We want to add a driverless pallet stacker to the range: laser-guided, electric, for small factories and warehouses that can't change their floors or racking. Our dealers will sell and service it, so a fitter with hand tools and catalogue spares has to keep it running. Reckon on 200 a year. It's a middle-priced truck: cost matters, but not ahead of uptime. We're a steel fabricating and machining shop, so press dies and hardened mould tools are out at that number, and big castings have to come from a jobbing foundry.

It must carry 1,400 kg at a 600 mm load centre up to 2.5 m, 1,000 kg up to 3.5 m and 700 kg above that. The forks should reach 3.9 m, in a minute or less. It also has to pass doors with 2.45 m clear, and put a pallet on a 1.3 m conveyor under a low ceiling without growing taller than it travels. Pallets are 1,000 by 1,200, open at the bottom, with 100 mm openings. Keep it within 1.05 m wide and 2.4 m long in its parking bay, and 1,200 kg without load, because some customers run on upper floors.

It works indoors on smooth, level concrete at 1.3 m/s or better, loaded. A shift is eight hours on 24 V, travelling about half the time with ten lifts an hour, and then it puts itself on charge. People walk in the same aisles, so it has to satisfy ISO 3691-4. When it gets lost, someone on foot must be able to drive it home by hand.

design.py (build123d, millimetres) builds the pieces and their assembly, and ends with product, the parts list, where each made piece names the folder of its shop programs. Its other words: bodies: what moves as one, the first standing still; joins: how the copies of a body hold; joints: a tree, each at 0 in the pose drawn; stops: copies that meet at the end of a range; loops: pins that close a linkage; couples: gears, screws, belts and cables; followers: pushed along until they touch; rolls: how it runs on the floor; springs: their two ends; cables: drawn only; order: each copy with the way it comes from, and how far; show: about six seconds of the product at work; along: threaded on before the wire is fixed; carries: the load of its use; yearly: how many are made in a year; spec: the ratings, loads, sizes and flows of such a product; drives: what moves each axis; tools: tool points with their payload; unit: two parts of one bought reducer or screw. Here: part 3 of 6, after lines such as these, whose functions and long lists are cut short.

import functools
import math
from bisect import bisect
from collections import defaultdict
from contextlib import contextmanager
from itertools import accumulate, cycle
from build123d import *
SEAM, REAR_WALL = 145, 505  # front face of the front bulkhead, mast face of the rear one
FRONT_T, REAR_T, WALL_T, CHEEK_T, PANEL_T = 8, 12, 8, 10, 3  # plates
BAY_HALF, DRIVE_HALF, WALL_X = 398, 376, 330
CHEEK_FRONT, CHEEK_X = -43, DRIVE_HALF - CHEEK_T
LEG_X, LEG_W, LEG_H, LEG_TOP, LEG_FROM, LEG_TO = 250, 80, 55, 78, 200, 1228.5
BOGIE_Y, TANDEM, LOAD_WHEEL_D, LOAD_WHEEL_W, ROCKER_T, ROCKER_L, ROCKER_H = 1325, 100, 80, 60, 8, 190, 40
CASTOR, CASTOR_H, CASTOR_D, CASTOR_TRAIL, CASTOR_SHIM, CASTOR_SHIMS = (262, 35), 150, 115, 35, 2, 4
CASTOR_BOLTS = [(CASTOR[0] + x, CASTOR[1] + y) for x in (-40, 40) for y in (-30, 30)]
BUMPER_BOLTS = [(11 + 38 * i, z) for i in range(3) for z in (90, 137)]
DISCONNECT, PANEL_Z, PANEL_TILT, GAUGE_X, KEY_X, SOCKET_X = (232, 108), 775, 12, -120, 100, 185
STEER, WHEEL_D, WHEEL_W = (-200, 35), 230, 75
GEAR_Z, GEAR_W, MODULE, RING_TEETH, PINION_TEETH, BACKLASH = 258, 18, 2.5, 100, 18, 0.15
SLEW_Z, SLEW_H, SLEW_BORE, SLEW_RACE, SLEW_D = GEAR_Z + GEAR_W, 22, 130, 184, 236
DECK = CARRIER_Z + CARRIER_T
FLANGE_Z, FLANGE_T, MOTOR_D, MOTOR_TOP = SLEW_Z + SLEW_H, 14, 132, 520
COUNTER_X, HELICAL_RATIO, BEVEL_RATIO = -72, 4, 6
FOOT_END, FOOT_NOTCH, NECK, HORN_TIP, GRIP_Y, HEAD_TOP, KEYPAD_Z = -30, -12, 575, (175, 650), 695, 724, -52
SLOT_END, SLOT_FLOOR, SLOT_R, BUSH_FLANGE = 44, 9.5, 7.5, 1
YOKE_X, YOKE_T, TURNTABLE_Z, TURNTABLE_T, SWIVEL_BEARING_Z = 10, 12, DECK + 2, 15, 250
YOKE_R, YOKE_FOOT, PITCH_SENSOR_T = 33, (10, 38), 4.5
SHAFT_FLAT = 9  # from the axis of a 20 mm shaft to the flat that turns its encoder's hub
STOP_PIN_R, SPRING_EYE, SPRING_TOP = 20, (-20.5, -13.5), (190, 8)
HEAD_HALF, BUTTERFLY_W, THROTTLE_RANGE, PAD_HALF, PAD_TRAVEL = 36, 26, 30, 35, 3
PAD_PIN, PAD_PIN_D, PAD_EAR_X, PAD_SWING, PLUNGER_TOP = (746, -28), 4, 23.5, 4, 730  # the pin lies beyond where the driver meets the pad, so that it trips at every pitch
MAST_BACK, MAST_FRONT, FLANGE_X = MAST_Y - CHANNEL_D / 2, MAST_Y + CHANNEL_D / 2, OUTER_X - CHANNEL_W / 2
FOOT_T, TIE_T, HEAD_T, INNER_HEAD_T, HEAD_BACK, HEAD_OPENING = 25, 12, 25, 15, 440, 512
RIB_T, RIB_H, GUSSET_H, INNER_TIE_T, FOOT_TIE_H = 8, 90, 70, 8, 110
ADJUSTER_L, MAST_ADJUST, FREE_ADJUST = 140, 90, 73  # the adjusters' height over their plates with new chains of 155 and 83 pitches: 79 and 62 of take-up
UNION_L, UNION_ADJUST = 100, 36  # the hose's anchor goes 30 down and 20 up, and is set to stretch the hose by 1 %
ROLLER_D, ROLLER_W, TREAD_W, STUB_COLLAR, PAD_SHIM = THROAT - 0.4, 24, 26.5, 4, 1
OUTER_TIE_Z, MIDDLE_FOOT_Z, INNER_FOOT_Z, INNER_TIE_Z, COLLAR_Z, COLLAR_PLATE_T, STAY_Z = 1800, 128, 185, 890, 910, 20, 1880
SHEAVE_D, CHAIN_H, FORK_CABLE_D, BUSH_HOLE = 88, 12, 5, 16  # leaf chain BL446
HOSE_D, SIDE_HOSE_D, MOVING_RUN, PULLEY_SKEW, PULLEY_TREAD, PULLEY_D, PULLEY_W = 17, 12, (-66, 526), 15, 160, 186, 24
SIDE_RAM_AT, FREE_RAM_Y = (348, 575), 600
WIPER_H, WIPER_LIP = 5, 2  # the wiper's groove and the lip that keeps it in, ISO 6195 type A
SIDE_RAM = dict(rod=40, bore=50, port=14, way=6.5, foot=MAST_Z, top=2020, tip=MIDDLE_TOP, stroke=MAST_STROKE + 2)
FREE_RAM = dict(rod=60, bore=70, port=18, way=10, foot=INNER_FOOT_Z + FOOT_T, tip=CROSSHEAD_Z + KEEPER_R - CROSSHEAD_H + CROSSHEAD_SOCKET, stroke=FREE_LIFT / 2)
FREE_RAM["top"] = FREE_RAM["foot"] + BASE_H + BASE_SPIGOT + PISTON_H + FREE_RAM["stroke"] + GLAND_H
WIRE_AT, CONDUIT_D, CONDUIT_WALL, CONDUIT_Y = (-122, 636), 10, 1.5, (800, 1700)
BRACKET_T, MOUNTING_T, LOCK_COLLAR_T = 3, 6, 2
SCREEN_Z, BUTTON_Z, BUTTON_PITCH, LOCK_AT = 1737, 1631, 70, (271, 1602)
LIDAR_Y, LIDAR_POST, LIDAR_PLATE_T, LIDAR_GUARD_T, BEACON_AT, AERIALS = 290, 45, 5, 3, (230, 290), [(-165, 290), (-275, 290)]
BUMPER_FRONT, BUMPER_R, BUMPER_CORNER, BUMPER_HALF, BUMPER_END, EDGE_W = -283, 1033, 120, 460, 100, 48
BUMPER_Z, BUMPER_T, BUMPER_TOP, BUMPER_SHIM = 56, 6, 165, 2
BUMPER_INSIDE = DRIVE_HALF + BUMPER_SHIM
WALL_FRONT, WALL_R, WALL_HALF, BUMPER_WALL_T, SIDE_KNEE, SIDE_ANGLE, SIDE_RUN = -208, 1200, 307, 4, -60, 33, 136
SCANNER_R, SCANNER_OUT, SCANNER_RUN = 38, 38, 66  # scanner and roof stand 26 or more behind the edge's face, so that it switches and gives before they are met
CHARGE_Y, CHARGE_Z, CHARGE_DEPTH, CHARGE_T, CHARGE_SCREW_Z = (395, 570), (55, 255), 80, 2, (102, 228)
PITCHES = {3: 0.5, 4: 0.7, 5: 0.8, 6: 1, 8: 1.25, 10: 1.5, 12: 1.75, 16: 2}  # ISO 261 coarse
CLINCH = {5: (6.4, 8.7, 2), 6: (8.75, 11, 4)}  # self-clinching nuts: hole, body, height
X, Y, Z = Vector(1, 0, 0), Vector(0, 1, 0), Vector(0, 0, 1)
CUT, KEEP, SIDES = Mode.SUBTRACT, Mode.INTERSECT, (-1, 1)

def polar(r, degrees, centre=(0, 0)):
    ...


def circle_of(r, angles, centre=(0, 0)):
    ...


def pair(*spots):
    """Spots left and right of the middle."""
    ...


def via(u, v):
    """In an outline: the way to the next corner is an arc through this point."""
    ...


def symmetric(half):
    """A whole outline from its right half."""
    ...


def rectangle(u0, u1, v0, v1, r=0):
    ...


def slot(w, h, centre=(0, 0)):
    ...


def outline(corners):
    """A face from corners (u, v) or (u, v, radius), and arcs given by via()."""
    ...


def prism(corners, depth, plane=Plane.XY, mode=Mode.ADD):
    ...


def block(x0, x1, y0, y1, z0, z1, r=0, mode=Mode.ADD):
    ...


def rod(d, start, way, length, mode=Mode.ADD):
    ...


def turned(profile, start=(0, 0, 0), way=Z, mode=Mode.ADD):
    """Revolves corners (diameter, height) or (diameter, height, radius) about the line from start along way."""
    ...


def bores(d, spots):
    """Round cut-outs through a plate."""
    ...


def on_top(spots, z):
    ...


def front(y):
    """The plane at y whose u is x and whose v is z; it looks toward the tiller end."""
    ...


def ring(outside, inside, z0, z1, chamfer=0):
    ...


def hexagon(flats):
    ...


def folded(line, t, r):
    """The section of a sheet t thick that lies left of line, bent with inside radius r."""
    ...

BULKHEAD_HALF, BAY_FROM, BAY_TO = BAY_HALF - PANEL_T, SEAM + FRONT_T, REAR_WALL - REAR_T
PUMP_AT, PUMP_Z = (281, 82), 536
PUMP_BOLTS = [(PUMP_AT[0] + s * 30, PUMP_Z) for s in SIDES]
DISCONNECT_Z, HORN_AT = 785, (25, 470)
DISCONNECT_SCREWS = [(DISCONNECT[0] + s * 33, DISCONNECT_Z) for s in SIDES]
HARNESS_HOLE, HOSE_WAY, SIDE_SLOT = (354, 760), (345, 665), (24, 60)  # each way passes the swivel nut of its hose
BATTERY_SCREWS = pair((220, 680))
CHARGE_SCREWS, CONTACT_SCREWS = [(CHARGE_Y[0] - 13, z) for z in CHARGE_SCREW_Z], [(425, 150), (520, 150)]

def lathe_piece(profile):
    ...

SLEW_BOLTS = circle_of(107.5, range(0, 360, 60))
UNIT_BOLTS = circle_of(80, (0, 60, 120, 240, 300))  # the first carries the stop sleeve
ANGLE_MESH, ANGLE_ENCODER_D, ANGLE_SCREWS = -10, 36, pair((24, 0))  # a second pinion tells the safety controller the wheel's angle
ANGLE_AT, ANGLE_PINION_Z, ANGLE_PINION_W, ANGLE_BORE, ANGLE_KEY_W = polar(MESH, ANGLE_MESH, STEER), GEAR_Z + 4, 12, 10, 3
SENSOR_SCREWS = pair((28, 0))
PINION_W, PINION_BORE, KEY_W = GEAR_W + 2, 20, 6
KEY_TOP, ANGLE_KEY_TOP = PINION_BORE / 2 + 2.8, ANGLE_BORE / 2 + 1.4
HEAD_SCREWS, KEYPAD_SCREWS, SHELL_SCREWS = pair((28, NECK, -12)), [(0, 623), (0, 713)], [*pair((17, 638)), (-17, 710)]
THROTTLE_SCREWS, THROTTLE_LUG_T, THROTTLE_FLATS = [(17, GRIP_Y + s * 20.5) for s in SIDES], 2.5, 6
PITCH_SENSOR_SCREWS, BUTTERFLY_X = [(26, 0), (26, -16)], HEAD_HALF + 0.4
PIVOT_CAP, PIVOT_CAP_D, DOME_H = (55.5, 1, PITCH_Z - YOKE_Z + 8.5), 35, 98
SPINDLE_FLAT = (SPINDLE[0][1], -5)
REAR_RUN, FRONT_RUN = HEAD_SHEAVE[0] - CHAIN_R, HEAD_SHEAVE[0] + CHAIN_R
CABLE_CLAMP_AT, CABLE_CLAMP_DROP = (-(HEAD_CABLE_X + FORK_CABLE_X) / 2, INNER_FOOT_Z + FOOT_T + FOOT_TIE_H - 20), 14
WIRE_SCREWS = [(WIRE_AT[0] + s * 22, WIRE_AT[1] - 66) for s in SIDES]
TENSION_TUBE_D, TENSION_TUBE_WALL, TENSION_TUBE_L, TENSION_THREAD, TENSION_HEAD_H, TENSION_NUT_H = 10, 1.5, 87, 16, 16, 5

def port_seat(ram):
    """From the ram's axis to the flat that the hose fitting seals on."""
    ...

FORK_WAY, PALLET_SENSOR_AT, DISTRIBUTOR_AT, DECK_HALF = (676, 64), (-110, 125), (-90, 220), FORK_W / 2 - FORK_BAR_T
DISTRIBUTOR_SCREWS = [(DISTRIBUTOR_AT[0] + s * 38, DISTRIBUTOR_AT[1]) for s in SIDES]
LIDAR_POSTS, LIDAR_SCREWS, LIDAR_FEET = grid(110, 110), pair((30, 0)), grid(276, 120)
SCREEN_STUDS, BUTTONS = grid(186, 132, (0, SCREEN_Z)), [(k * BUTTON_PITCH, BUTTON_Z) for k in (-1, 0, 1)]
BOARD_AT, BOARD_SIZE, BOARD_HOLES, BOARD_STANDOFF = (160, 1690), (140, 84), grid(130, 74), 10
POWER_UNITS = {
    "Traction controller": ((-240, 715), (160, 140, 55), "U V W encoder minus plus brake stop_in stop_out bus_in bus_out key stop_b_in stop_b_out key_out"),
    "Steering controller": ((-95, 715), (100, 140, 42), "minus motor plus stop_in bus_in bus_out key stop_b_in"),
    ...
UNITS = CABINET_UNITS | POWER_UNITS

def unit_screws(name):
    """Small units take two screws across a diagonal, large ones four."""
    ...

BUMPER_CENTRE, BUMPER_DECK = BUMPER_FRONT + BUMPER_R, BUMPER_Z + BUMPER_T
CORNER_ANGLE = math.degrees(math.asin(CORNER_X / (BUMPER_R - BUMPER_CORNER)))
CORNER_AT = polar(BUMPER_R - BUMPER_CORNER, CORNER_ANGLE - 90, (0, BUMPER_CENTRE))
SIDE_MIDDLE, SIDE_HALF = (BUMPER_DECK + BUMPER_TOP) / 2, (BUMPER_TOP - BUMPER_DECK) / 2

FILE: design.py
SLANT = Vector(*polar(1, 270 - SIDE_ANGLE))
SLANT_OUT = Z.cross(SLANT)
SCANNER_AT = Vector(BUMPER_INSIDE, SIDE_KNEE) + SLANT * SCANNER_RUN + SLANT_OUT * BUMPER_WALL_T
EDGE_SCREWS = circle_of(BUMPER_R - EDGE_W - 11, [-90 + 6.5 * k for k in range(-3, 4)], (0, BUMPER_CENTRE)) + pair((BUMPER_HALF - EDGE_W - 11, 60))


def bumper_line(inset):
    """The bumper's plan, set in from the outside of the sensing edge, from its left end to its right."""
    r = BUMPER_CORNER - inset
    right = [polar(r, CORNER_ANGLE - 90, CORNER_AT), via(*polar(r, CORNER_ANGLE / 2 - 45, CORNER_AT)), polar(r, 0, CORNER_AT), (BUMPER_HALF - inset, BUMPER_END)]
    return [(-p[0], *p[1:]) for p in right[::-1]] + [via(0, BUMPER_FRONT + inset)] + right


def make_bumper_plate():
    inside = [(BUMPER_INSIDE, BUMPER_END), (BUMPER_INSIDE, CHEEK_FRONT - 5), (340, CHEEK_FRONT - 25), (285, -140)]
    with BuildPart() as plate:
        prism(bumper_line(EDGE_W + 0.5) + inside + [via(0, WALL_FRONT + 36)] + [(-x, y) for x, y in inside[::-1]], BUMPER_T)
        bores(6.5, EDGE_SCREWS)
    return plate.part


WALL_CENTRE, WALL_ANGLE = (0, WALL_FRONT + WALL_R), math.degrees(math.asin(WALL_HALF / WALL_R))


def make_bumper_wall():
    arc = lambda r, s: [polar(r, -90 - s * WALL_ANGLE, WALL_CENTRE), via(*polar(r, -90, WALL_CENTRE)), polar(r, -90 + s * WALL_ANGLE, WALL_CENTRE)]
    with BuildPart() as wall:
        prism(arc(WALL_R, 1) + arc(WALL_R - BUMPER_WALL_T, -1), 2 * SIDE_HALF)
    return wall.part


def make_bumper_side():
    end = Vector(BUMPER_INSIDE, SIDE_KNEE) + SLANT * SIDE_RUN
    with BuildPart() as side:
        prism(folded([(BUMPER_INSIDE, 112), (BUMPER_INSIDE, SIDE_KNEE), (end.X, end.Y)], BUMPER_WALL_T, 5), 2 * SIDE_HALF, Plane.XY.offset(-SIDE_HALF))
        for y, z in BUMPER_BOLTS:
            rod(11.5, (BUMPER_INSIDE, y, z - SIDE_MIDDLE), X, BUMPER_WALL_T, CUT)
        for d, run in ((5.5, -20), (14, 0), (5.5, 20)):
            rod(d, SCANNER_AT + SLANT * run, -SLANT_OUT, BUMPER_WALL_T, CUT)
    return side.part


def make_bumper_shim():
    (y0, z0), (y1, z1) = BUMPER_BOLTS[0], BUMPER_BOLTS[-1]
    with BuildPart() as plate:  # picked from 1 to 4 thick, to fill what the two weldments leave between them
        prism(rectangle(y0 - 18, y1 + 18, z0 - 18, z1 + 18, 4), BUMPER_SHIM)
        bores(12, BUMPER_BOLTS)
    return plate.part


def make_scanner_roof():
    with BuildPart() as plate:
        prism([(-48, -BUMPER_WALL_T), (48, -BUMPER_WALL_T), (SCANNER_R, SCANNER_OUT + 8), via(0, SCANNER_OUT + SCANNER_R + 1), (-SCANNER_R, SCANNER_OUT + 8)], 4)
    return plate.part

def make_charging_box():
    (y0, y1), (z0, z1), out = CHARGE_Y, CHARGE_Z, BAY_HALF + CHARGE_DEPTH
    with BuildPart() as box:
        prism(folded([(BAY_HALF + CHARGE_T, y0 - 24), (BAY_HALF + CHARGE_T, y0), (out, y0), (out, y1), (BAY_HALF + 1, y1)], CHARGE_T, 2), z1 - z0 - 4, Plane.XY.offset(z0))
        prism(folded([(out, z0), (out, z1), (BAY_HALF + 1, z1)], CHARGE_T, 2), y1 - y0 - 8, front(y1 - 4))
        for spot in CHARGE_SCREWS:
            rod(7, (BAY_HALF, *spot), X, CHARGE_T, CUT)
    return box.part


# ======== Standard parts ========

CAP_HEADS = {3: 5.5, 4: 7, 5: 8.5, 6: 10, 8: 13, 10: 16, 12: 18, 16: 24}
BUTTON_HEADS = {5: 9.5, 6: 10.5, 10: 17.5}
NUTS = {4: (7, 3.2), 12: (18, 10.8)}
THIN_NUTS = {10: (16, TENSION_NUT_H), 12: (18, 6)}
WASHERS = {5: (10, 5.3, 1), 6: (12, 6.4, 1.6)}
BEARINGS = {"6204": (20, 28.6, 47, 14), "6005": (25, 32, 47, 12)}  # bore, inner ring, outside, width


def shank(d, length):
    c = min(0.6, 0.12 * d)
    return [(0, -length), (d - 2 * c, -length), (d, c - length), (d, 0)]


def socket_screw(profile, d, top):
    with BuildPart() as screw:
        turned(profile)
        prism(hexagon(0.7 * d), 0.4 * d, Plane.XY.offset(top - 0.4 * d), CUT)
    return screw.part


def make_cap_screw(d, length):
    head = CAP_HEADS[d]
    return socket_screw(shank(d, length) + [(head, 0), (head, 0.9 * d), (head - 0.18 * d, d), (0, d)], d, d)


def make_button_screw(d, length):
    head, high = BUTTON_HEADS[d], 0.55 * d
    return socket_screw(shank(d, length) + [(head, 0), (head, 0.15 * high), (0.9 * head, 0.4 * high), (0.5 * head, high), (0, high)], d, high)


def make_countersunk_screw(d, length):
    return socket_screw(shank(d, length)[:3] + [(d, -0.62 * d), (2.24 * d, 0), (0, 0)], d, 0)


def make_tapping_screw(d, length):
    return lathe_piece([(0, -length), (0.6, -length), (d, 2.3 - length), (d, 0), (5.5, 0), (5.5, 1.4), (3.6, 2.4), (0, 2.4)])


def make_nut(d, sizes=NUTS):
    with BuildPart() as nut:
        prism(hexagon(sizes[d][0]), sizes[d][1])
        bores(d, [(0, 0)])
    return nut.part


def make_ring(outside, inside, high):
    return lathe_piece(ring(outside, inside, 0, high))


def make_dowel(d, length):
    c = d / 10
    return lathe_piece([(0, 0), (d - 2 * c, 0), (d, c), (d, length - c), (d - 2 * c, length), (0, length)])


def make_clinch_nut(d):
    hole, body, high = CLINCH[d]
    return lathe_piece([(d, -0.9), (hole, -0.9), (hole, 0), (body, 0), (body, high), (d, high)])


def make_clip(outside, groove, t, gap):
    with BuildPart() as clip:
        turned(ring(outside, groove, 0, t))
        block(0, outside, -gap / 2, gap / 2, 0, t, mode=CUT)
    return clip.part


def make_inner_ring(name):
    bore, race, _, wide = BEARINGS[name]
    return make_ring(race, bore, wide)


def make_outer_ring(name):
    _, race, outside, wide = BEARINGS[name]
    return lathe_piece(ring(outside, race + 0.6, 0, wide, 0.3))


def make_o_ring(bore, cord):
    with BuildPart() as seal:
        Torus((bore + cord) / 2, cord / 2)
    return seal.part


def make_rod_seal(ram):
    r = ram["rod"]
    return lathe_piece([(r + 8, 0), (r + 8, 5.8), (r + 0.6, 5.8), (r - 1.2, 0), (r + 2.5, 0), (r + 4, 2.5), (r + 5.5, 0)])


def make_wiper(ram):
    r, lip = ram["rod"], WIPER_H + WIPER_LIP
    return lathe_piece([(r + 1, 0), (r + 8.15, 0), (r + 8.15, WIPER_H), (r + 5, WIPER_H), (r + 4, lip), (r + 1.5, lip + 2), (r - 0.6, lip + 2)])


# ======== Bought units, by their outsides ========

def thread(male, d, spots, way, length, pitch=None):
    return [{"male": male, "d": d, "pitch": pitch or PITCHES[d], "from": list(Vector(p)), "to": list(Vector(p) + way * length)} for p in spots]


def threaded(threads):
    for t in threads:
        a, b = Vector(t["from"]), Vector(t["to"])
        rod(t["d"], a, b - a, (b - a).length, Mode.ADD if t["male"] else CUT)


# ---- Running gear. The drive unit's origin is on the floor under the steering axis
WHEEL_Z, GEARCASE_Z, HUB_X, DISC_T, INPUT_Z, BRAKE_H, ENCODER_H = WHEEL_D / 2, WHEEL_D + 3, -5, 15, 239, 38, 20
WHEEL_BOLTS, BRAKE_SCREWS, ENCODER_SCREWS = circle_of(43, range(90, 450, 72), (0, WHEEL_Z)), circle_of(42, (60, 180, 300)), pair((19, 0))
MOTOR_TERMINALS = [(*p, MOTOR_TOP + 22) for p in circle_of(58, (-20, 0, 20))]
GEARCASE_THREADS = thread(False, 8, on_top(UNIT_BOLTS, GEAR_Z), -Z, 20)
HUB_THREADS = thread(False, 12, [(HUB_X, *p) for p in WHEEL_BOLTS], -X, 16)
SLEW_THREADS = thread(False, 10, on_top(SLEW_BOLTS, SLEW_H + 4), -Z, SLEW_H + 2)
STATOR_THREADS = thread(False, 6, on_top(BRAKE_SCREWS, MOTOR_TOP), -Z, 15)
BRAKE_THREADS = thread(False, 3, on_top(ENCODER_SCREWS, BRAKE_H), -Z, 8)
PINION_Z, STEER_MOTOR_H = GEAR_Z - 1, 225
STEER_MOTOR_THREADS = thread(False, 6, on_top(circle_of(30, range(45, 360, 90)), 0), Z, 14)
STEER_SHAFT_THREADS = thread(False, 6, [(0, 0, 1)], Z, 18)
TRACTION_HUB, ANGLE_ENCODER_H, ANGLE_SHAFT_THREADS = (1, 10), 25, thread(False, 4, [(0, 0, 0.5)], Z, 12)


def make_gearcase():
    with BuildPart() as case:
        prism([(-48, -80), via(93, 0), (-48, 80), (-104, 53), via(COUNTER_X - 62, 0), (-104, -53)], GEAR_Z - GEARCASE_Z, Plane.XY.offset(GEARCASE_Z))
        turned([(0, GEAR_Z), (SLEW_BORE - 0.1, GEAR_Z), (SLEW_BORE - 0.1, SLEW_Z + 9), (SLEW_BORE - 2, SLEW_Z + 10), (0, SLEW_Z + 10)])
        block(-108, -44, -45, 45, WHEEL_Z, GEARCASE_Z, 14)
        turned([(0, -108), (160, -108, 14), (160, -44, 4), (90, -44), (80, -23), (0, -23)], (0, 0, WHEEL_Z), X)
        turned([(0, -104), (40.1, -104), (40.1, -98), (140, -98), (140, -54), (40.1, -54), (40.1, -20), (0, -20)], (0, 0, WHEEL_Z), X, CUT)
        turned([(0, WHEEL_Z + 60), (30.1, WHEEL_Z + 60), (30.1, INPUT_Z - 0.2), (117, INPUT_Z - 0.2), (117, INPUT_Z + 14.2), (0, INPUT_Z + 14.2)], (COUNTER_X, 0, 0), Z, CUT)
        rod(28.1, (0, 0, INPUT_Z - 0.2), Z, 50, CUT)
        threaded(GEARCASE_THREADS)
    return case.part


def make_input_pinion():
    with BuildPart() as gear:
        rod(28, (0, 0, INPUT_Z), Z, SLEW_Z + 10 - INPUT_Z)
        prism(hexagon(15.1), 30, Plane.XY.offset(GEAR_Z), CUT)
    return gear.part


def make_countershaft():
    low = WHEEL_Z + 48
    return lathe_piece([(0, low), (16, low), (22, low + 18), (22, low + 24), (30, low + 24), (30, INPUT_Z), (115, INPUT_Z), (115, INPUT_Z + 14), (0, INPUT_Z + 14)])


def make_output_shaft():
    crown = COUNTER_X - 11.5
    with BuildPart() as shaft:
        turned([(0, -103.8), (40, -103.8), (40, -97.8), (136, -97.8), (136, crown), (96, crown + 3), (40, crown), (40, HUB_X - 16), (112, HUB_X - 16), (112, HUB_X), (59.95, HUB_X),
                (59.95, HUB_X + 11), (58, HUB_X + 12), (0, HUB_X + 12)], (0, 0, WHEEL_Z), X)
        threaded(HUB_THREADS)
    return shaft.part


def make_drive_wheel():
    w = WHEEL_W / 2
    with BuildPart() as wheel:
        turned([(60, HUB_X), (160, HUB_X, 6), (166, -w), (WHEEL_D, -w, 8), (WHEEL_D, w, 8), (166, w), (160, HUB_X + DISC_T, 6), (60, HUB_X + DISC_T)], (0, 0, WHEEL_Z), X)
        for spot in WHEEL_BOLTS:
            rod(13, (HUB_X, *spot), X, DISC_T, CUT)
    return wheel.part


def make_slewing_inner_ring():
    with BuildPart() as race:
        turned([(SLEW_BORE, 0), (SLEW_RACE, 0), (SLEW_RACE, 8), (SLEW_RACE + 8, 12), (SLEW_RACE, 16), (SLEW_RACE, SLEW_H), (SLEW_BORE, SLEW_H)])
        bores(9, UNIT_BOLTS)
    return race.part


def make_slewing_outer_ring():
    bore = SLEW_RACE + 0.1
    with BuildPart() as race:
        turned([(bore, 2), (SLEW_D, 2), (SLEW_D, SLEW_H + 3.5), (SLEW_D - 1, SLEW_H + 4), (bore, SLEW_H + 4), (bore, 16), (bore + 8, 12), (bore, 8)])
        threaded(SLEW_THREADS)
    return race.part


def make_traction_stator():
    top = FLANGE_Z + FLANGE_T
    with BuildPart() as stator:
        turned([(25.1, FLANGE_Z - 8), (SLEW_BORE - 2, FLANGE_Z - 8), (SLEW_BORE - 0.1, FLANGE_Z - 7), (SLEW_BORE - 0.1, FLANGE_Z), (176, FLANGE_Z), (176, top), (MOTOR_D, top), (MOTOR_D, MOTOR_TOP, 3),
                (25.1, MOTOR_TOP), (25.1, MOTOR_TOP - 30), (76, MOTOR_TOP - 30), (76, top + 30), (25.1, top + 30)])
        for x, y in UNIT_BOLTS:
            rod(9, (x, y, FLANGE_Z), Z, FLANGE_T, CUT)
        for spot in MOTOR_TERMINALS:
            rod(15, spot, -Z, 26)
        threaded(STATOR_THREADS)
    return stator.part


def make_traction_rotor():
    low, high = FLANGE_Z + FLANGE_T + 30.2, MOTOR_TOP - 30.2
    with BuildPart() as rotor:
        turned([(0, SLEW_Z + 10), (25, SLEW_Z + 10), (25, low), (75, low), (75, high), (25, high), (25, MOTOR_TOP - 1), (19.98, MOTOR_TOP - 1), (19.98, MOTOR_TOP + BRAKE_H + 10), (0, MOTOR_TOP + BRAKE_H + 10)])
        prism(hexagon(15), 26, Plane.XY.offset(SLEW_Z - 16))
        block(6, KEY_TOP - 0.3, 0.02 - KEY_W / 2, KEY_W / 2 - 0.02, MOTOR_TOP + 3, MOTOR_TOP + 21)  # DIN 6885 key for the brake
        block(SHAFT_FLAT, 11, -10, 10, MOTOR_TOP + BRAKE_H, MOTOR_TOP + BRAKE_H + 10, mode=CUT)
    return rotor.part


def make_traction_brake():
    with BuildPart() as brake:
        turned(ring(100, 20.4, 0, BRAKE_H, 2))
        turned([(0, 0), (32.4, 0), (32.4, 5.9), (71, 5.9), (71, 14.1), (32.4, 14.1), (32.4, 23), (0, 23)], mode=CUT)
        bores(6.6, BRAKE_SCREWS)
        threaded(BRAKE_THREADS)
    return brake.part


def make_brake_disc():
    with BuildPart() as disc:  # with its hub; the brake's springs clamp it whenever its coil is dead
        turned([(20, 2), (32, 2), (32, 6), (70, 6), (70, 14), (32, 14), (32, 22), (20, 22)])
        block(0, KEY_TOP, -KEY_W / 2, KEY_W / 2, 0, 22, mode=CUT)  # DIN 6885 keyway
    return disc.part


def hub_outside(z0, z1, play=0):
    middle = (z0 + z1) / 2
    return [(26 + 2 * play, z1), *[(d + 2 * play, middle + s * (2 + play)) for d, s in ((26, 1), (30, 1), (30, -1), (26, -1))], (26 + 2 * play, z0)]


def make_encoder_hub(z0, z1):
    with BuildPart() as hub:  # its bore has a flat, as the shaft has
        turned([(20.04, z0), (20.04, z1), *hub_outside(z0, z1)])
        block(SHAFT_FLAT + 0.02, 11, -5, 5, z0, z1)
    return hub.part


def make_traction_encoder():
    with BuildPart() as encoder:
        turned([(26.2, 0), (48, 0), (48, ENCODER_H, 2), (0, ENCODER_H), (0, 12), (26.2, 12), *hub_outside(*TRACTION_HUB, 0.1)])
        bores(3.4, ENCODER_SCREWS)
    return encoder.part


def make_angle_encoder():
    nose = ANGLE_PINION_Z + ANGLE_PINION_W + 6 - DECK
    with BuildPart() as encoder:
        turned([(12.1, nose), (ANGLE_ENCODER_D - 1, nose), (ANGLE_ENCODER_D - 0.05, nose + 0.5), (ANGLE_ENCODER_D - 0.05, 0), (ANGLE_ENCODER_D, 0), (ANGLE_ENCODER_D, ANGLE_ENCODER_H, 2), (0, ANGLE_ENCODER_H),
                (0, nose + 20.1), (18.2, nose + 20.1), (18.2, nose + 13.9), (12.1, nose + 13.9)])
        block(-30, 30, -7, 7, 0, 4, 6)
        bores(4.5, ANGLE_SCREWS)
    return encoder.part


def make_angle_encoder_shaft():
    d, top = ANGLE_BORE - 0.02, ANGLE_PINION_W
    with BuildPart() as shaft:
        turned([(0, 0.5), (d - 1, 0.5), (d, 1), (d, top), (12, top), (12, top + 20), (18, top + 20), (18, top + 26), (0, top + 26)])
        block(3, ANGLE_KEY_TOP - 0.2, 0.02 - ANGLE_KEY_W / 2, ANGLE_KEY_W / 2 - 0.02, 2, top - 2)  # DIN 6885 key
        threaded(ANGLE_SHAFT_THREADS)
    return shaft.part


def make_steering_motor():
    with BuildPart() as motor:
        turned([(25.1, -8), (39, -8), (39.95, -7.5), (39.95, 0), (80, 0), (80, 85, 2), (72, 85), (72, STEER_MOTOR_H - 35), (60, STEER_MOTOR_H - 35), (60, STEER_MOTOR_H, 4), (0, STEER_MOTOR_H),
                (0, 40.2), (34.2, 40.2), (34.2, 29.8), (25.1, 29.8)])
        threaded(STEER_MOTOR_THREADS)
    return motor.part


def make_steering_motor_shaft():
    deck = DECK - PINION_Z
    with BuildPart() as shaft:
        turned([(0, 1), (19, 1), (19.98, 1.5), (19.98, PINION_W), (25, PINION_W), (25, deck + 30), (34, deck + 30), (34, deck + 40), (0, deck + 40)])
        block(6, PINION_BORE / 2 + 2.5, 0.02 - KEY_W / 2, KEY_W / 2 - 0.02, 3, PINION_W - 2)  # DIN 6885 key
        threaded(STEER_SHAFT_THREADS)
    return shaft.part


def make_castor_plate():
    with BuildPart() as plate:
        block(-53, 53, -43, 43, CASTOR_H - 6, CASTOR_H, 10)
        turned([(0, CASTOR_H - 6), (70, CASTOR_H - 6), (70, CASTOR_H - 14), (24, CASTOR_H - 14), (24, CASTOR_H - 27), (34, CASTOR_H - 27), (34, CASTOR_H - 31), (0, CASTOR_H - 31)])
        for x, y in CASTOR_BOLTS:
            rod(11, (x - CASTOR[0], y - CASTOR[1], CASTOR_H), -Z, 6, CUT)
    return plate.part


def make_castor_fork():
    axle, top = (CASTOR_TRAIL, CASTOR_D / 2), CASTOR_H - 22
    with BuildPart() as fork:
        prism([(-32, top), (-32, top - 12), (axle[0] - 14, axle[1] - 16, 12), (axle[0] + 18, axle[1] - 16, 12), (38, top)], 60, Plane.YZ.offset(-30))
        block(-25.3, 25.3, -60, 70, 0, top - 4.9, mode=CUT)
        rod(68, (0, 0, top), Z, 7.9)
        rod(20, (-34, *axle), X, 68)
        rod(24.1, (0, 0, top - 6), Z, 16, CUT)
    return fork.part


def make_castor_wheel():
    return lathe_piece([(20.1, -25), (50, -25), (54, -10), (84, -10), (88, -22), (CASTOR_D, -22, 8), (CASTOR_D, 22, 8), (88, 22), (84, 10), (54, 10), (50, 25), (20.1, 25)])


def make_load_wheel():
    w, seat = LOAD_WHEEL_W / 2, 46.98
    return lathe_piece([(seat, -w), (LOAD_WHEEL_D, -w, 3), (LOAD_WHEEL_D, w, 3), (seat, w), (seat, w - 14), (40, w - 14), (40, 14 - w), (seat, 14 - w)])


# ---- Tiller
SPRING_LENGTH = math.dist(SPRING_EYE, SPRING_TOP)
SWIVEL_SENSOR_H, SWIVEL_HUB, KEYPAD_T, KEYPAD_Y = 22, (SPINDLE_FLAT[0], SPINDLE_FLAT[1] - 1), 5, (614, 721)
PITCH_SENSOR_THREADS = thread(False, 3, on_top(PITCH_SENSOR_SCREWS, 0), -Z, 7)


def make_swivel_sensor():
    with BuildPart() as sensor:
        turned([(26.2, -SWIVEL_SENSOR_H), (66, -SWIVEL_SENSOR_H), (66, 0), (42, 0), (42, -4.5), (26.2, -4.5), *hub_outside(*SWIVEL_HUB, 0.1)])
        bores(4.5, SENSOR_SCREWS)
    return sensor.part


def spring_eye(z, wide):
    rod(14, (-wide / 2, 0, z), X, wide)
    rod(8.05, (-wide / 2, 0, z), X, wide, CUT)


def make_gas_spring_rod():
    with BuildPart() as plunger:
        turned([(0, 4.5), (10, 4.5), (10, 124), (18.4, 124), (18.4, 132), (0, 132)])
        spring_eye(0, 2 * YOKE_X - 0.4)
    return plunger.part


def make_gas_spring_tube():
    top = SPRING_LENGTH
    with BuildPart() as tube:
        turned([(10.1, 110), (22, 110), (22, top - 16), (10, top - 12), (10, top - 4.5), (0, top - 4.5), (0, 170), (18.5, 170), (18.5, 122), (10.1, 122)])
        spring_eye(top, 12)
    return tube.part


def make_throttle_case():
    reach = THROTTLE_RANGE + 15
    with BuildPart() as case:
        block(-24.5, 24.5, 0, THROTTLE_LUG_T, 12, 22)
        turned(ring(30, 0, 0, 24, 1))
        rod(11.1, (0, 0, 0), Z, 24, CUT)
        prism([(0, 0), polar(11, -reach), via(11, 0), polar(11, reach)], 6.2, Plane.XY.offset(4.9), CUT)
        for x, y in THROTTLE_SCREWS:
            rod(3.2, (y - GRIP_Y, 0, x), Y, THROTTLE_LUG_T, CUT)
    return case.part


def make_throttle_hub():
    with BuildPart() as hub:
        rod(11, (0, 0, 0), Z, 23.5)
        prism([(0, 0), polar(10.5, -15), via(10.5, 0), polar(10.5, 15)], 6, Plane.XY.offset(5))
        prism(hexagon(THROTTLE_FLATS + 0.05), 24, mode=CUT)
    return hub.part


def make_pitch_sensor():
    with BuildPart() as sensor:  # the truck drives only between 10 and 70 degrees of pitch, and brakes beyond
        rod(26, (0, 0, 0), -Z, PITCH_SENSOR_T)
        prism([(6, -10), (20, -22, 3), (31, -22, 3), (31, 6, 3), (6, 10)], PITCH_SENSOR_T, Plane.XY.offset(-PITCH_SENSOR_T))
        prism(rectangle(19, 31, -22, 6, 3), 7, Plane.XY.offset(-7))
        bores(20.1, [(0, 0)])
        threaded(PITCH_SENSOR_THREADS)
    return sensor.part


def make_pitch_sensor_rotor():
    return lathe_piece(ring(20, 16, -PITCH_SENSOR_T, -1))  # the arm's end float leaves it 0.6 off the cheek


def make_pitch_bush():
    low = BUSH_FLANGE - YOKE_T
    return lathe_piece([(16.06, low), (18, low), (18, 0), (24, 0), (24, BUSH_FLANGE), (16.06, BUSH_FLANGE)])


def make_reversing_switch():
    return lathe_piece([(0, 0), (14, 0), (14, 7), (17, 7), (17, 8.8), (14, 8.8), (14, 12.1), (17, 12.1), (17, 13), (8.1, 13), (8.1, 10), (11.1, 10), (11.1, 8 - PAD_TRAVEL), (0, 8 - PAD_TRAVEL)])


def make_reversing_plunger():
    top = PLUNGER_TOP - HEAD_TOP + 12
    return lathe_piece([(0, 8), (11, 8), (11, 10), (8, 10), (8, top - 0.5), (7, top), (0, top)])


def make_keypad():
    with BuildPart() as pad:
        prism(rectangle(-29, 29, *KEYPAD_Y, 12), KEYPAD_T, Plane.XY.offset(KEYPAD_Z - KEYPAD_T))
        for key in [rectangle(s * 3, s * 25, y, y + 22, 5) for s in SIDES for y in (656, 683)] + [rectangle(-20, 20, 633, 650, 6)]:
            prism(key, 5, Plane.XY.offset(KEYPAD_Z - KEYPAD_T - 5))
        bores(3.2, KEYPAD_SCREWS)
    return pad.part


def make_pivot_cap():
    return lathe_piece([(0, 0), (31, 0), (31, -4.5), (PIVOT_CAP_D - 1, -4.5), (PIVOT_CAP_D + 0.8, -2.4), (PIVOT_CAP_D - 0.1, -2.4), (PIVOT_CAP_D - 0.1, 0), (40, 0), (38, 1.5), via(20, 2.6), (0, 3)])


# ---- Lift
ANCHOR_H, FITTING_L, SENSOR_L, WIRE_BOX_H, ELBOW_H, UNION_Z = 38, 30, 45, 62, 50, OUTER_TIE_Z + HEAD_T + UNION_ADJUST
FITTING_H, NIPPLE_L, NUT_GAP, HOSE_END_L, HOSE_ELBOW_L = 8, 11, 2, 35, 24  # 24 degree cone couplings 8L and 12L, ISO 8434-1
HOSE_ENDS = {SIDE_RAM["port"]: (17, 16), FREE_RAM["port"]: (22, 21)}  # by thread: the swivel nut's flats, and the ferrule
ELBOW_L = math.dist(MOVING_RUN, (0, FREE_RAM_Y)) - port_seat(FREE_RAM)
ANCHOR_THREADS, ADJUSTER_THREADS = (thread(True, 12, [(0, 0, 0)], -Z, length) for length in (50, ADJUSTER_L))
FITTING_THREADS, WIDE_FITTING_THREADS = (thread(True, ram["port"], [(0, 0, 0)], -Z, 12, 1.5) for ram in (SIDE_RAM, FREE_RAM))
NIPPLE_THREADS = {d: thread(True, d, [(0, 0, 0)], -Z, 12, 1.5) + thread(True, d, [(0, 0, FITTING_H)], Z, NIPPLE_L, 1.5) for d in HOSE_ENDS}
SWIVEL_THREADS = {d: thread(False, d, [(0, 0, 0)], Z, NIPPLE_L - NUT_GAP, 1.5) for d in HOSE_ENDS}
UNION_THREADS, UNION_NUT_THREADS = thread(True, 18, [(0, 0, 0)], -Z, UNION_L, 1.5), thread(False, 18, [(0, 0, 0)], Z, 6, 1.5)
BLEED_THREADS, SHOULDER_THREADS = thread(True, 8, [(0, 0, 0)], -Z, 8, 1), thread(True, 12, [(0, 0, 0)], -Z, 18)
CABLE_GLAND_THREADS, CABLE_GLAND_H = thread(True, 12, [(0, 0, 0)], -Z, 8, 1.5), 20
SENSOR_THREADS, WIRE_END_THREADS = thread(True, 12, [(0, 0, 0)], -Z, SENSOR_L - 10, 1), thread(True, 5, [(0, 0, 0)], -Z, 10)
VALVE_BLOCK, TANK, PUMP_TOP = (221, 339, 20, SEAM, PUMP_Z - 30, PUMP_Z + 30), (68, 340, -30, SEAM - 3, DECK + 3, PUMP_Z - 30), 730
# Two ports look at the hood and one at the middle of the bay, so that a spanner reaches each in the truck
PUMP_PORTS = [((268, VALVE_BLOCK[2], PUMP_Z - 10), -Y, SIDE_RAM), ((314, VALVE_BLOCK[2], PUMP_Z + 14), -Y, FREE_RAM), ((VALVE_BLOCK[0], 105, PUMP_Z + 12), -X, SIDE_RAM)]
PUMP_NUTS = [Vector(spot) + way * (FITTING_H + NUT_GAP) for spot, way, _ in PUMP_PORTS]
FREE_HOSE_X = HOSE_WAY[0] + 4
ELBOW_WAYS = [X, Vector(FREE_HOSE_X - PUMP_NUTS[1].X, 0, HOSE_WAY[1] - PUMP_NUTS[1].Z).normalized()]
GAUGE_PORT, PRESSURE_SENSOR_L = (VALVE_BLOCK[0], 128, PUMP_Z - 14), 42
START_CONTACTOR, VALVE_COIL = (261, 301, -2, 32, 640, 685), (VALVE_BLOCK[0] - 50, 50, PUMP_Z)
PUMP_TERMINALS, START_COIL = [(START_CONTACTOR[0] - 10, 14, 653), (PUMP_AT[0] - 58, PUMP_AT[1] - 30, 600)], (START_CONTACTOR[0], 14, 675)
TANK_SCREWS, PUMP_MOTOR_SCREWS = circle_of(70, (45, 225), PUMP_AT), circle_of(70, (135, 315), PUMP_AT)
TANK_THREADS = thread(False, 6, on_top(TANK_SCREWS, TANK[5]), -Z, 13)
PUMP_THREADS = thread(False, 6, on_top(PUMP_MOTOR_SCREWS, VALVE_BLOCK[5]), -Z, 18) + thread(False, 10, [(x, SEAM, z) for x, z in PUMP_BOLTS], -Y, 22)
PUMP_THREADS += [t for p, way, ram in PUMP_PORTS for t in thread(False, ram["port"], [p], -way, 15, 1.5)] + thread(False, SIDE_RAM["port"], [GAUGE_PORT], X, 15, 1.5)


def make_roller_inner_ring():
    return lathe_piece([(30, 0), (40, 0), (40, 9), (44, 12), (40, 15), (40, ROLLER_W), (30, ROLLER_W)])


def make_mast_roller():
    return lathe_piece([*ring(ROLLER_D, 40.1, 0, TREAD_W, 0.5), (40.1, 15.05), (44.1, 12), (40.1, 8.95)])


def make_chain_end(threads):
    with BuildPart() as anchor:
        prism(rectangle(-8, 8, 0, ANCHOR_H, 3), 26, Plane.YZ.offset(-13))
        block(-1, 1, -8, 8, 18, ANCHOR_H, mode=CUT)
        rod(5, (-15, 0, ANCHOR_H - 7), X, 30)  # the chain's end pin
        threaded(threads)
    return anchor.part


def make_bleed_plug():
    with BuildPart() as plug:
        threaded(BLEED_THREADS)
        prism(hexagon(4), 4, Plane.XY.offset(-4), CUT)
    return plug.part


def make_hose_fitting(ram):
    with BuildPart() as adapter:  # from the port to a nipple for the hose's swivel nut
        prism(hexagon(19 if ram is SIDE_RAM else 24), FITTING_H)
        threaded(NIPPLE_THREADS[ram["port"]])
        bores(ram["way"], [(0, 0)])
    return adapter.part


def make_hose_end(ram):
    flats, ferrule = HOSE_ENDS[ram["port"]]
    with BuildPart() as end:
        prism(hexagon(flats), 13)
        rod(ferrule, (0, 0, 13), Z, HOSE_END_L - 13)
        threaded(SWIVEL_THREADS[ram["port"]])
        bores(ram["way"], [(0, 0)])
    return end.part


def make_hose_elbow(ram):
    flats, ferrule = HOSE_ENDS[ram["port"]]
    with BuildPart() as elbow:
        prism(hexagon(flats), 13)
        rod(ferrule + 0.5, (0, 0, 13), Z, HOSE_ELBOW_L - 12.5 + ferrule / 2)
        rod(ferrule, (0, 0, HOSE_ELBOW_L), X, HOSE_END_L)
        threaded(SWIVEL_THREADS[ram["port"]])
        rod(ram["way"] + 1, (0, 0, 0), Z, HOSE_ELBOW_L + ram["way"] / 2 + 1, CUT)
        rod(ram["way"], (0, 0, HOSE_ELBOW_L), X, HOSE_END_L, CUT)
    return elbow.part


def make_bulkhead_union():
    flats, ferrule = HOSE_ENDS[FREE_RAM["port"]]
    with BuildPart() as union:
        prism(hexagon(flats), FITTING_H)
        rod(ferrule, (0, 0, FITTING_H), Z, FITTING_L - FITTING_H)
        threaded(UNION_THREADS)
        bores(FREE_RAM["way"], [(0, 0)])
    return union.part


def make_union_nut():
    with BuildPart() as nut:
        prism(hexagon(24), 6)
        threaded(UNION_NUT_THREADS)
    return nut.part


def make_ram_elbow():
    with BuildPart() as elbow:
        prism(hexagon(22), 8)
        rod(22, (0, 0, 8), Z, ELBOW_L + 3)
        rod(21, (0, 0, ELBOW_L), X, ELBOW_H)
        threaded(WIDE_FITTING_THREADS)
        rod(FREE_RAM["way"], (0, 0, -12), Z, ELBOW_L + 18, CUT)
        rod(FREE_RAM["way"] - 1, (0, 0, ELBOW_L), X, ELBOW_H, CUT)
    return elbow.part


def make_hose_pulley():
    w, r = PULLEY_W / 2, HOSE_D / 2
    groove = [(PULLEY_D, -r - 0.5), (PULLEY_TREAD, -r - 0.5, r), (PULLEY_TREAD, r + 0.5, r), (PULLEY_D, r + 0.5)]
    return lathe_piece([(16.1, -w), (36, -w), (40, -4), (144, -4), (148, -w), (PULLEY_D, -w), *groove, (PULLEY_D, w), (148, w), (144, 4), (40, 4), (36, w), (16.1, w)])


def make_pulley_screw():
    with BuildPart() as screw:
        turned([(0, 0), (16, 0), (16, PULLEY_W + 1), (24, PULLEY_W + 1), (24, PULLEY_W + 12), (0, PULLEY_W + 12)])
        threaded(SHOULDER_THREADS)
        prism(hexagon(8), 6, Plane.XY.offset(PULLEY_W + 6), CUT)
    return screw.part


def make_cable_clamp():
    high = MAST_BACK - INNER_TIE_T - FRONT_RUN
    with BuildPart() as clamp:
        block(-6, 6, -CABLE_CLAMP_DROP - 7, 6, 0, 3)
        block(-6, 6, -6, 6, 3, high + 6)
        rod(FORK_CABLE_D, (-6, 0, high), X, 12, CUT)
        bores(5.5, [(0, -CABLE_CLAMP_DROP)])
    return clamp.part


def make_cable_gland():
    with BuildPart() as gland:
        prism(hexagon(15), 5)
        turned([(0, 5), (15, 5), (15, CABLE_GLAND_H, 4), (0, CABLE_GLAND_H)])
        threaded(CABLE_GLAND_THREADS)
        bores(FORK_CABLE_D, [(0, 0)])
    return gland.part


def make_pressure_sensor():
    with BuildPart() as sensor:
        prism(hexagon(19), 10)
        rod(18, (0, 0, 10), Z, PRESSURE_SENSOR_L - 10)
        threaded(FITTING_THREADS)
    return sensor.part


def make_pump_valve_block():
    with BuildPart() as valves:
        block(*VALVE_BLOCK)
        rod(36, VALVE_COIL, X, 50)
        rod(22, (VALVE_BLOCK[0] + 15, VALVE_BLOCK[2], PUMP_Z + 14), -Y, 24)  # relief valve
        rod(60, (*PUMP_AT, VALVE_BLOCK[5]), -Z, 10, CUT)
        rod(80, (*PUMP_AT, VALVE_BLOCK[4]), -Z, 20)  # the tank's neck sits on it
        threaded(PUMP_THREADS)
        for spot in on_top(TANK_SCREWS, VALVE_BLOCK[4]):
            rod(6.6, spot, Z, VALVE_BLOCK[5] - VALVE_BLOCK[4], CUT)
    return valves.part


def make_pump_tank():
    x0, x1, y0, y1, z0, z1 = TANK
    with BuildPart() as tank:
        block(*TANK, 25)
        block(x0 + 3, x1 - 3, y0 + 3, y1 - 3, z0 + 3, z1 - 3, 22, CUT)
        rod(80, (*PUMP_AT, z1), -Z, 3, CUT)
        for spot in TANK_SCREWS:
            rod(14, (*spot, z1), -Z, 17)
        threaded(TANK_THREADS)
        rod(40, (x0 + 35, y0 + 35, z1), Z, 22)  # filler and breather
        rod(30, (x0 + 35, y0 + 35, z1 - 3), Z, 25, CUT)
    return tank.part


def make_pump_motor():
    with BuildPart() as motor:
        turned([(0, VALVE_BLOCK[5]), (112, VALVE_BLOCK[5]), (112, PUMP_TOP, 3), (0, PUMP_TOP)], (*PUMP_AT, 0))
        block(*START_CONTACTOR, 4)
        for spot in PUMP_TERMINALS:
            rod(16, spot, X, 14)
        rod(60, (*PUMP_AT, VALVE_BLOCK[5]), -Z, 10)
        prism(rectangle(-77, 77, -10, 10, 9), 8, Plane((*PUMP_AT, VALVE_BLOCK[5]), X - Y, Z))
        for spot in on_top(PUMP_MOTOR_SCREWS, VALVE_BLOCK[5]):
            rod(6.6, spot, Z, 8, CUT)
    return motor.part


def make_draw_wire_encoder():
    with BuildPart() as encoder:
        block(-29, 29, -76, 12, 0, 4, 4)
        prism(rectangle(-54, 10, 4, WIRE_BOX_H - 6, 2), 30, Plane.YZ.offset(-15))
        rod(40, (15, -22, 30), X, 30)
        rod(10, (0, 0, WIRE_BOX_H), -Z, 8)
        bores(5.5, [(x - WIRE_AT[0], y - WIRE_AT[1]) for x, y in WIRE_SCREWS])
    return encoder.part


def make_wire_end():
    with BuildPart() as end:
        prism(hexagon(8), 12)
        threaded(WIRE_END_THREADS)
    return end.part


def make_photoelectric_sensor():
    with BuildPart() as sensor:
        rod(10, (0, 0, 0), -Z, SENSOR_L)
        threaded(SENSOR_THREADS)
    return sensor.part


def make_sensor_distributor():
    with BuildPart() as box:
        block(-45, 45, -20, 20, 0, 4, 4)
        block(-31, 31, -20, 20, 4, 34, 4)
        bores(4.5, [(x - DISTRIBUTOR_AT[0], 0) for x, _ in DISTRIBUTOR_SCREWS])
    return box.part


# ---- Electrics
BATTERY, BATTERY_EAR_T = (-320, 320, 190, 470, LEG_TOP + WALL_T, 620), 8
BATTERY_POSTS = {"minus": (182, 240), "pump minus": (198, 270), "plus": (182, 330), "data": (190, 370), "charging minus": (260, 300)}
POST_TOP = BATTERY[5] + 16
UNIT_FLANGE, TERMINAL_H, KNOB_Z, KNOB_STROKE, STEM_COLLAR_Z = 4, 8, 887, 8, 812
COLLECTOR_Z, BRUSH_Z, BRUSH_STROKE, BRUSH_X, BRUSH_W, BRUSH_L = 78, 32, 20, (422, 460), 20, 96
COLLECTOR_Y, BRUSH_COLLAR_Z = (CONTACT_SCREWS[0][0] + CONTACT_SCREWS[1][0]) / 2, 116
DISCONNECT_POSTS = [(DISCONNECT[0] + s * 13, DISCONNECT[1] - 18, DISCONNECT_Z - 12 * s) for s in SIDES]

STEM_THREADS, KNOB_THREADS = thread(True, 8, [(*DISCONNECT, KNOB_Z)], Z, 12), thread(False, 8, [(0, 0, 0)], Z, 15)
BARREL_THREADS, BARREL_NUT_THREADS, BUTTON_DEPTH = thread(True, 22, [(0, 0, 0)], -Z, 14, 1.5), thread(False, 22, [(0, 0, 0)], Z, 5, 1.5), 32
GAUGE_THREADS, GAUGE_NUT_THREADS = thread(True, 52, [(0, 0, 0)], -Z, 20, 2), thread(False, 52, [(0, 0, 0)], Z, 6, 2)
SCREEN_THREADS, SCREEN_DEPTH = thread(True, 4, [(x, z - SCREEN_Z, 0) for x, z in SCREEN_STUDS], -Z, 10), 34
AERIAL_THREADS, LIDAR_THREADS = thread(True, 12, [(0, 0, 0)], -Z, 14, 1), thread(False, 5, on_top(LIDAR_SCREWS, 0), Z, 10)
SCANNER_THREADS = thread(False, 5, pair((20, 0, 0)), Y, 10)
RAIL_THREADS = thread(False, 5, on_top(EDGE_SCREWS, BUMPER_Z), -Z, 8)
POST_THREADS = thread(False, 5, [(0, 0, 0)], Z, 12) + thread(False, 5, [(0, 0, LIDAR_POST)], -Z, 12)
STANDOFF_THREADS = thread(True, 3, [(0, 0, 0)], -Z, 5) + thread(False, 3, [(0, 0, BOARD_STANDOFF)], -Z, 7)


def make_battery():
    with BuildPart() as pack:
        block(*BATTERY, 10)
        for x, z in BATTERY_SCREWS:
            prism([(BATTERY[3], BATTERY[5] - 40), (BAY_TO, BATTERY[5] - 40), (BAY_TO, z + 22), (BAY_TO - BATTERY_EAR_T, z + 22), (BAY_TO - BATTERY_EAR_T, BATTERY[5]), (BATTERY[3], BATTERY[5])], 44, Plane.YZ.offset(x - 22))
            rod(11.5, (x, BAY_TO, z), -Y, BATTERY_EAR_T, CUT)
        for spot in on_top(BATTERY_POSTS.values(), POST_TOP):
            rod(18, spot, -Z, 16)
    return pack.part


def terminal_spot(name, mark):
    _, (w, h, _), marks = UNITS[name]
    row, k = (w - 24) // 22, marks.split().index(mark)
    return (k % row - (row - 1) / 2) * 22, 16 - h / 2 + 28 * (k // row)


def make_flanged_unit(name):
    centre, (w, h, depth), marks = UNITS[name]
    with BuildPart() as box:
        block(-w / 2, w / 2, -h / 2, h / 2, 0, UNIT_FLANGE, 3)
        block(12 - w / 2, w / 2 - 12, -h / 2, h / 2, UNIT_FLANGE, depth, 4)
        for mark in marks.split():
            rod(17, (*terminal_spot(name, mark), depth), Z, TERMINAL_H)
        bores(5.5 if name in POWER_UNITS else 4.5, [(x - centre[0], z - centre[1]) for x, z in unit_screws(name)])
    return box.part


def make_disconnect_switch():
    (x, y), z = DISCONNECT, DISCONNECT_Z
    with BuildPart() as switch:
        block(x - 25, x + 25, y - 12, SEAM, z - 35, z + 35, 4)
        prism(rectangle(x - 42, x + 42, z - 12, z + 12, 4), 6, front(SEAM))
        rod(20, (x, y, z), Z, 75)
        turned([(0, -KNOB_STROKE), (17.1, -KNOB_STROKE), (17.1, 4), (14.1, 4), (14.1, 60), (0, 60)], (x, y, STEM_COLLAR_Z), mode=CUT)
        for spot in DISCONNECT_POSTS:
            rod(17, spot, Y, 10)
        for u, v in DISCONNECT_SCREWS:
            rod(6.6, (u, SEAM, v), -Y, 6, CUT)
    return switch.part


def make_disconnect_stem():
    with BuildPart() as stem:  # it snaps over at either end of its stroke
        turned([(0, STEM_COLLAR_Z), (17, STEM_COLLAR_Z), (17, STEM_COLLAR_Z + 4), (14, STEM_COLLAR_Z + 4), (14, KNOB_Z), (0, KNOB_Z)], (*DISCONNECT, 0))
        threaded(STEM_THREADS)
    return stem.part


def make_disconnect_knob():
    with BuildPart() as knob:
        turned([(0, 0), (32, 0), (32, 9), (44, 11, 2), (44, 19, 4), (0, 21)])
        threaded(KNOB_THREADS)
    return knob.part


def make_horn():
    with BuildPart() as horn:
        turned([(0, 0), (40, 0), (40, 8), (68, 12), (68, 22), (50, 28), (0, 28)])
        block(-9, 9, 0, 54, 0, 3, 4)
        bores(6.6, [(0, 45)])
    return horn.part


def make_charging_collector():
    (y0, z), (y1, _) = CONTACT_SCREWS
    with BuildPart() as housing:
        prism(rectangle(y0 - 14, y1 + 14, z - 14, z + 14, 4), 8, Plane.YZ.offset(BAY_HALF))
        prism(rectangle(y0 + 11, y1 - 11, COLLECTOR_Z, z + 14, 4), CHARGE_DEPTH - 6, Plane.YZ.offset(BAY_HALF))
        for x in BRUSH_X:
            turned([(0, -60), (12.1, -60), (12.1, 0), (16.1, 0), (16.1, BRUSH_STROKE + 8), (0, BRUSH_STROKE + 8)], (x, COLLECTOR_Y, BRUSH_COLLAR_Z), mode=CUT)
        for spot in CONTACT_SCREWS:
            rod(6.6, (BAY_HALF, *spot), X, 8, CUT)
    return housing.part


def make_charging_brushes():
    """Plus and minus side by side, sprung, and proud of the box. The truck drives forks first over a floor plate 40 high, which lifts them by their ramps:
    by 8 on a new drive tyre, and by 13.3 on one that is worn to the last castor shim."""
    top, half = COLLECTOR_Z - BRUSH_STROKE, BRUSH_L / 2
    with BuildPart() as brushes:
        block(BRUSH_X[0] - 12, BRUSH_X[1] + 12, COLLECTOR_Y - half, COLLECTOR_Y + half, top - 8, top)
        for x in BRUSH_X:
            prism(symmetric([(half - 32, BRUSH_Z), (half, top - 8)]), BRUSH_W, Plane((x - BRUSH_W / 2, COLLECTOR_Y, 0), Y, X))
            turned([(0, top), (12, top), (12, BRUSH_COLLAR_Z), (16, BRUSH_COLLAR_Z), (16, BRUSH_COLLAR_Z + 4), (0, BRUSH_COLLAR_Z + 4)], (x, COLLECTOR_Y, 0))
    return brushes.part


def panel_unit(head, depth=BUTTON_DEPTH):
    """A head on a 22 mm threaded barrel, with its contact block behind."""
    turned(head)
    rod(20, (0, 0, 0), -Z, depth)
    threaded(BARREL_THREADS)


def make_push_button():
    with BuildPart() as button:
        panel_unit([(0, 0), (29, 0), (28, 8), (23, 8), (23, 11, 1), (0, 11.5)])
    return button.part


def make_key_switch():
    with BuildPart() as switch:
        panel_unit([(0, 0), (29, 0), (28, 8), (18, 8), (18, 12), (0, 12)])
        prism([(-4, 12), (4, 12), (11, 22, 4), (11, 38, 8), (-11, 38, 8), (-11, 22, 4)], 4, Plane.YZ.offset(-2))
    return switch.part


def make_service_socket():
    with BuildPart() as socket:
        panel_unit([(0, 0), (34, 0), (34, 5, 1), (27, 5), (27, 12, 2), (0, 12)])
    return socket.part


def make_stop_button():
    with BuildPart() as button:
        panel_unit([(0, 0), (29, 0), (28, 14), (20, 14), (20, 20), (40, 22), (40, 31, 4), (0, 34)])
    return button.part


def make_sounder():
    with BuildPart() as sounder:
        panel_unit([(0, 0), (30, 0), (30, 4), (0, 4)])
        block(-37, 37, -37, 37, 0, 6, 5)
        for k in range(-3, 4):
            block(-28, 28, 8 * k - 1.5, 8 * k + 1.5, 4.5, 6, mode=CUT)
    return sounder.part


def make_battery_gauge():
    with BuildPart() as gauge:
        turned([(0, -40), (48, -40), (48, 0), (60, 0), (60, 6, 2), (50, 6), (48, 4), (0, 4)])
        block(-15, 15, -7, 7, 3, 4, 2, CUT)
        threaded(GAUGE_THREADS)
    return gauge.part


def make_touchscreen():
    with BuildPart() as screen:
        block(-100, 100, -73, 73, 0, 6, 5)
        block(-78, 78, -38, 52, 4, 6, mode=CUT)
        block(-84, 84, -57, 57, -SCREEN_DEPTH, 0, 3)
        threaded(SCREEN_THREADS)
    return screen.part


def make_touchscreen_glass():
    with BuildPart() as glass:
        block(-77.9, 77.9, -37.9, 51.9, 4, 5.5)
    return glass.part


def make_beacon_base():
    with BuildPart() as base:
        panel_unit([(0, 0), (84, 0), (84, 8), (76, 10), (76, 52), (69.9, 52), (69, 60), (0, 60)], 16)
    return base.part


def make_beacon_lens():
    return lathe_piece([(76, 52), (72, 137, 6), (0, 137), (0, 134), (66, 134, 3), (69, 60), (69.9, 52)])


def make_aerial():
    with BuildPart() as aerial:
        turned([(0, 0), (22, 0), (22, 8), (12, 14), (8, 110, 2), (0, 110)])
        threaded(AERIAL_THREADS)
    return aerial.part


def make_lidar_body():
    with BuildPart() as body:
        block(-43, 43, -43, 43, 0, 50, 14)
        rod(80, (0, 0, 50), Z, 22)
        threaded(LIDAR_THREADS)
    return body.part


def make_lidar_window():
    return lathe_piece([(0, 72), (70, 72), (78, 109), (0, 109)])


def make_lidar_cap():
    return lathe_piece([(0, 109), (82, 109), (82, 117, 3), (0, 117)])


def make_scanner_body():
    with BuildPart() as body:
        prism([(-SCANNER_R, 0, 4), (SCANNER_R, 0, 4), (SCANNER_R, SCANNER_OUT), via(0, SCANNER_OUT + SCANNER_R), (-SCANNER_R, SCANNER_OUT)], 50, Plane.XY.offset(-42))
        threaded(SCANNER_THREADS)
    return body.part


def make_scanner_window():
    with BuildPart() as window:
        turned([(0, 8), (54, 8), (68, 38), (72, 38), (72, 45, 2), (0, 45)], (0, SCANNER_OUT, 0))
    return window.part


def along_bumper(corners):
    """A section (inset, z), swept round the bumper."""
    edges = outline(bumper_line(0)).outer_wire().edges()
    path = Wire([e for e in edges if e.geom_type != GeomType.LINE or e.length < BUMPER_HALF])
    with BuildPart() as profile:
        sweep(Plane((-BUMPER_HALF, BUMPER_END, 0), X, -Y) * outline(corners), path)
    return profile.part


def make_safety_edge():
    return along_bumper([(0, 28, 13), (EDGE_W, 28), (EDGE_W, 48), (EDGE_W - 10, 48), (EDGE_W - 10, BUMPER_Z), (EDGE_W, BUMPER_Z), (EDGE_W, 68, 2), (0, 68, 13)])


def make_safety_edge_rail():
    with BuildPart() as rail:
        add(along_bumper(rectangle(EDGE_W - 10, EDGE_W + 22, 48, BUMPER_Z)))
        threaded(RAIL_THREADS)
    return rail.part


def make_lock_collar():
    return lathe_piece([(6.4, 0), (22, 0), (20, 5, 1), (13, 5), (12, LOCK_COLLAR_T), (6.4, LOCK_COLLAR_T)])


def make_spindle_grommet():
    return lathe_piece([(9, -12), (12, -12), (13.4, -10), (13.4, 0), (18, 0), (18, 2, 1), (9, 2, 1.5)])


def make_edge_trim(w, h, t):
    """Lines a slot through a plate that lies between z = -t and 0."""
    with BuildPart() as trim:
        for lip, z0, z1 in ((2, -t - 2, -t), (0, -t, 0), (5, 0, 2)):
            prism(slot(w + lip, h + lip), z1 - z0, Plane.XY.offset(z0))
        prism(slot(w - 4, h - 4), t + 4, Plane.XY.offset(-t - 2), CUT)
    return trim.part


def make_grommet(hole, bore, t):
    return lathe_piece([(bore, -t - 3), (hole - 1, -t - 3), (hole + 2, -t - 1), (hole + 2, -t), (hole, -t), (hole, 0), (hole + 5, 0), (hole + 5, 2, 1), (bore, 2)])


def make_spacer(flats, high, threads):
    with BuildPart() as spacer:
        prism(hexagon(flats), high)
        threaded(threads)
    return spacer.part


# ======== List of pieces ========

RED, CHARCOAL, MAST_GREY, BLACK, ZINC = "#f03c14 paint", "#3c3e40 paint", "#34373a paint", "#202124 plastic", "zinc steel"
HOOD_GREY, RED_PLASTIC, STOP_RED, UNIT_GREY = "#3c3e40 plastic", "#f03c14 plastic", "#d81e14 plastic", "#8c9094 paint"
S355, S235 = "structural steel S355", "mild steel S235"
PIECES = {}


def made(material, finish, *names, **more):
    for name in names:
        PIECES[name] = {"folder": name.lower().replace(" ", "_"), "material": material, "finish": finish, **more}


def bought(name, title, finish, grams, material="steel", threads=None, **more):
    PIECES[name] = {"bought": title, "finish": finish, "material": material, "grams": grams, **({"threads": threads} if threads else {}), **more}


def standard(name, title, **more):
    PIECES[name] = {"bought": title, **more}
    return name


made(S355, RED, "Front bulkhead", "Rear bulkhead", "Bay wall", "Bay floor", "Drive cheek", "Ledge", "Castor bracket", "Skirt lug", "Hood lug", "Leg", "Leg tie", "Wheel cheek", "Leg nose", "Rocker", "Loose rocker")
made(S235, RED, "Right side panel", "Left side panel")
made(S235, ZINC, "Castor shim", "Bumper shim", "Head clamp")
made("ductile iron", RED, "Skirt")
made("aluminium A356", RED, "Tiller arm")
made("ABS", HOOD_GREY, "Hood", "Battery lid")
made("ABS", "#2c2e30 plastic", "Key bezel", "Gauge bezel", "Tiller base cover")
made("PC-ABS", "#2c2e30 plastic", "Head front shell", "Head back shell", "Grip shell A", "Grip shell B")
made("PC-ABS", RED_PLASTIC, "Left butterfly", "Right butterfly", "Reversing pad")
made("PA12", "#2c2e30 paint", "Top cup", "Shelf cup")
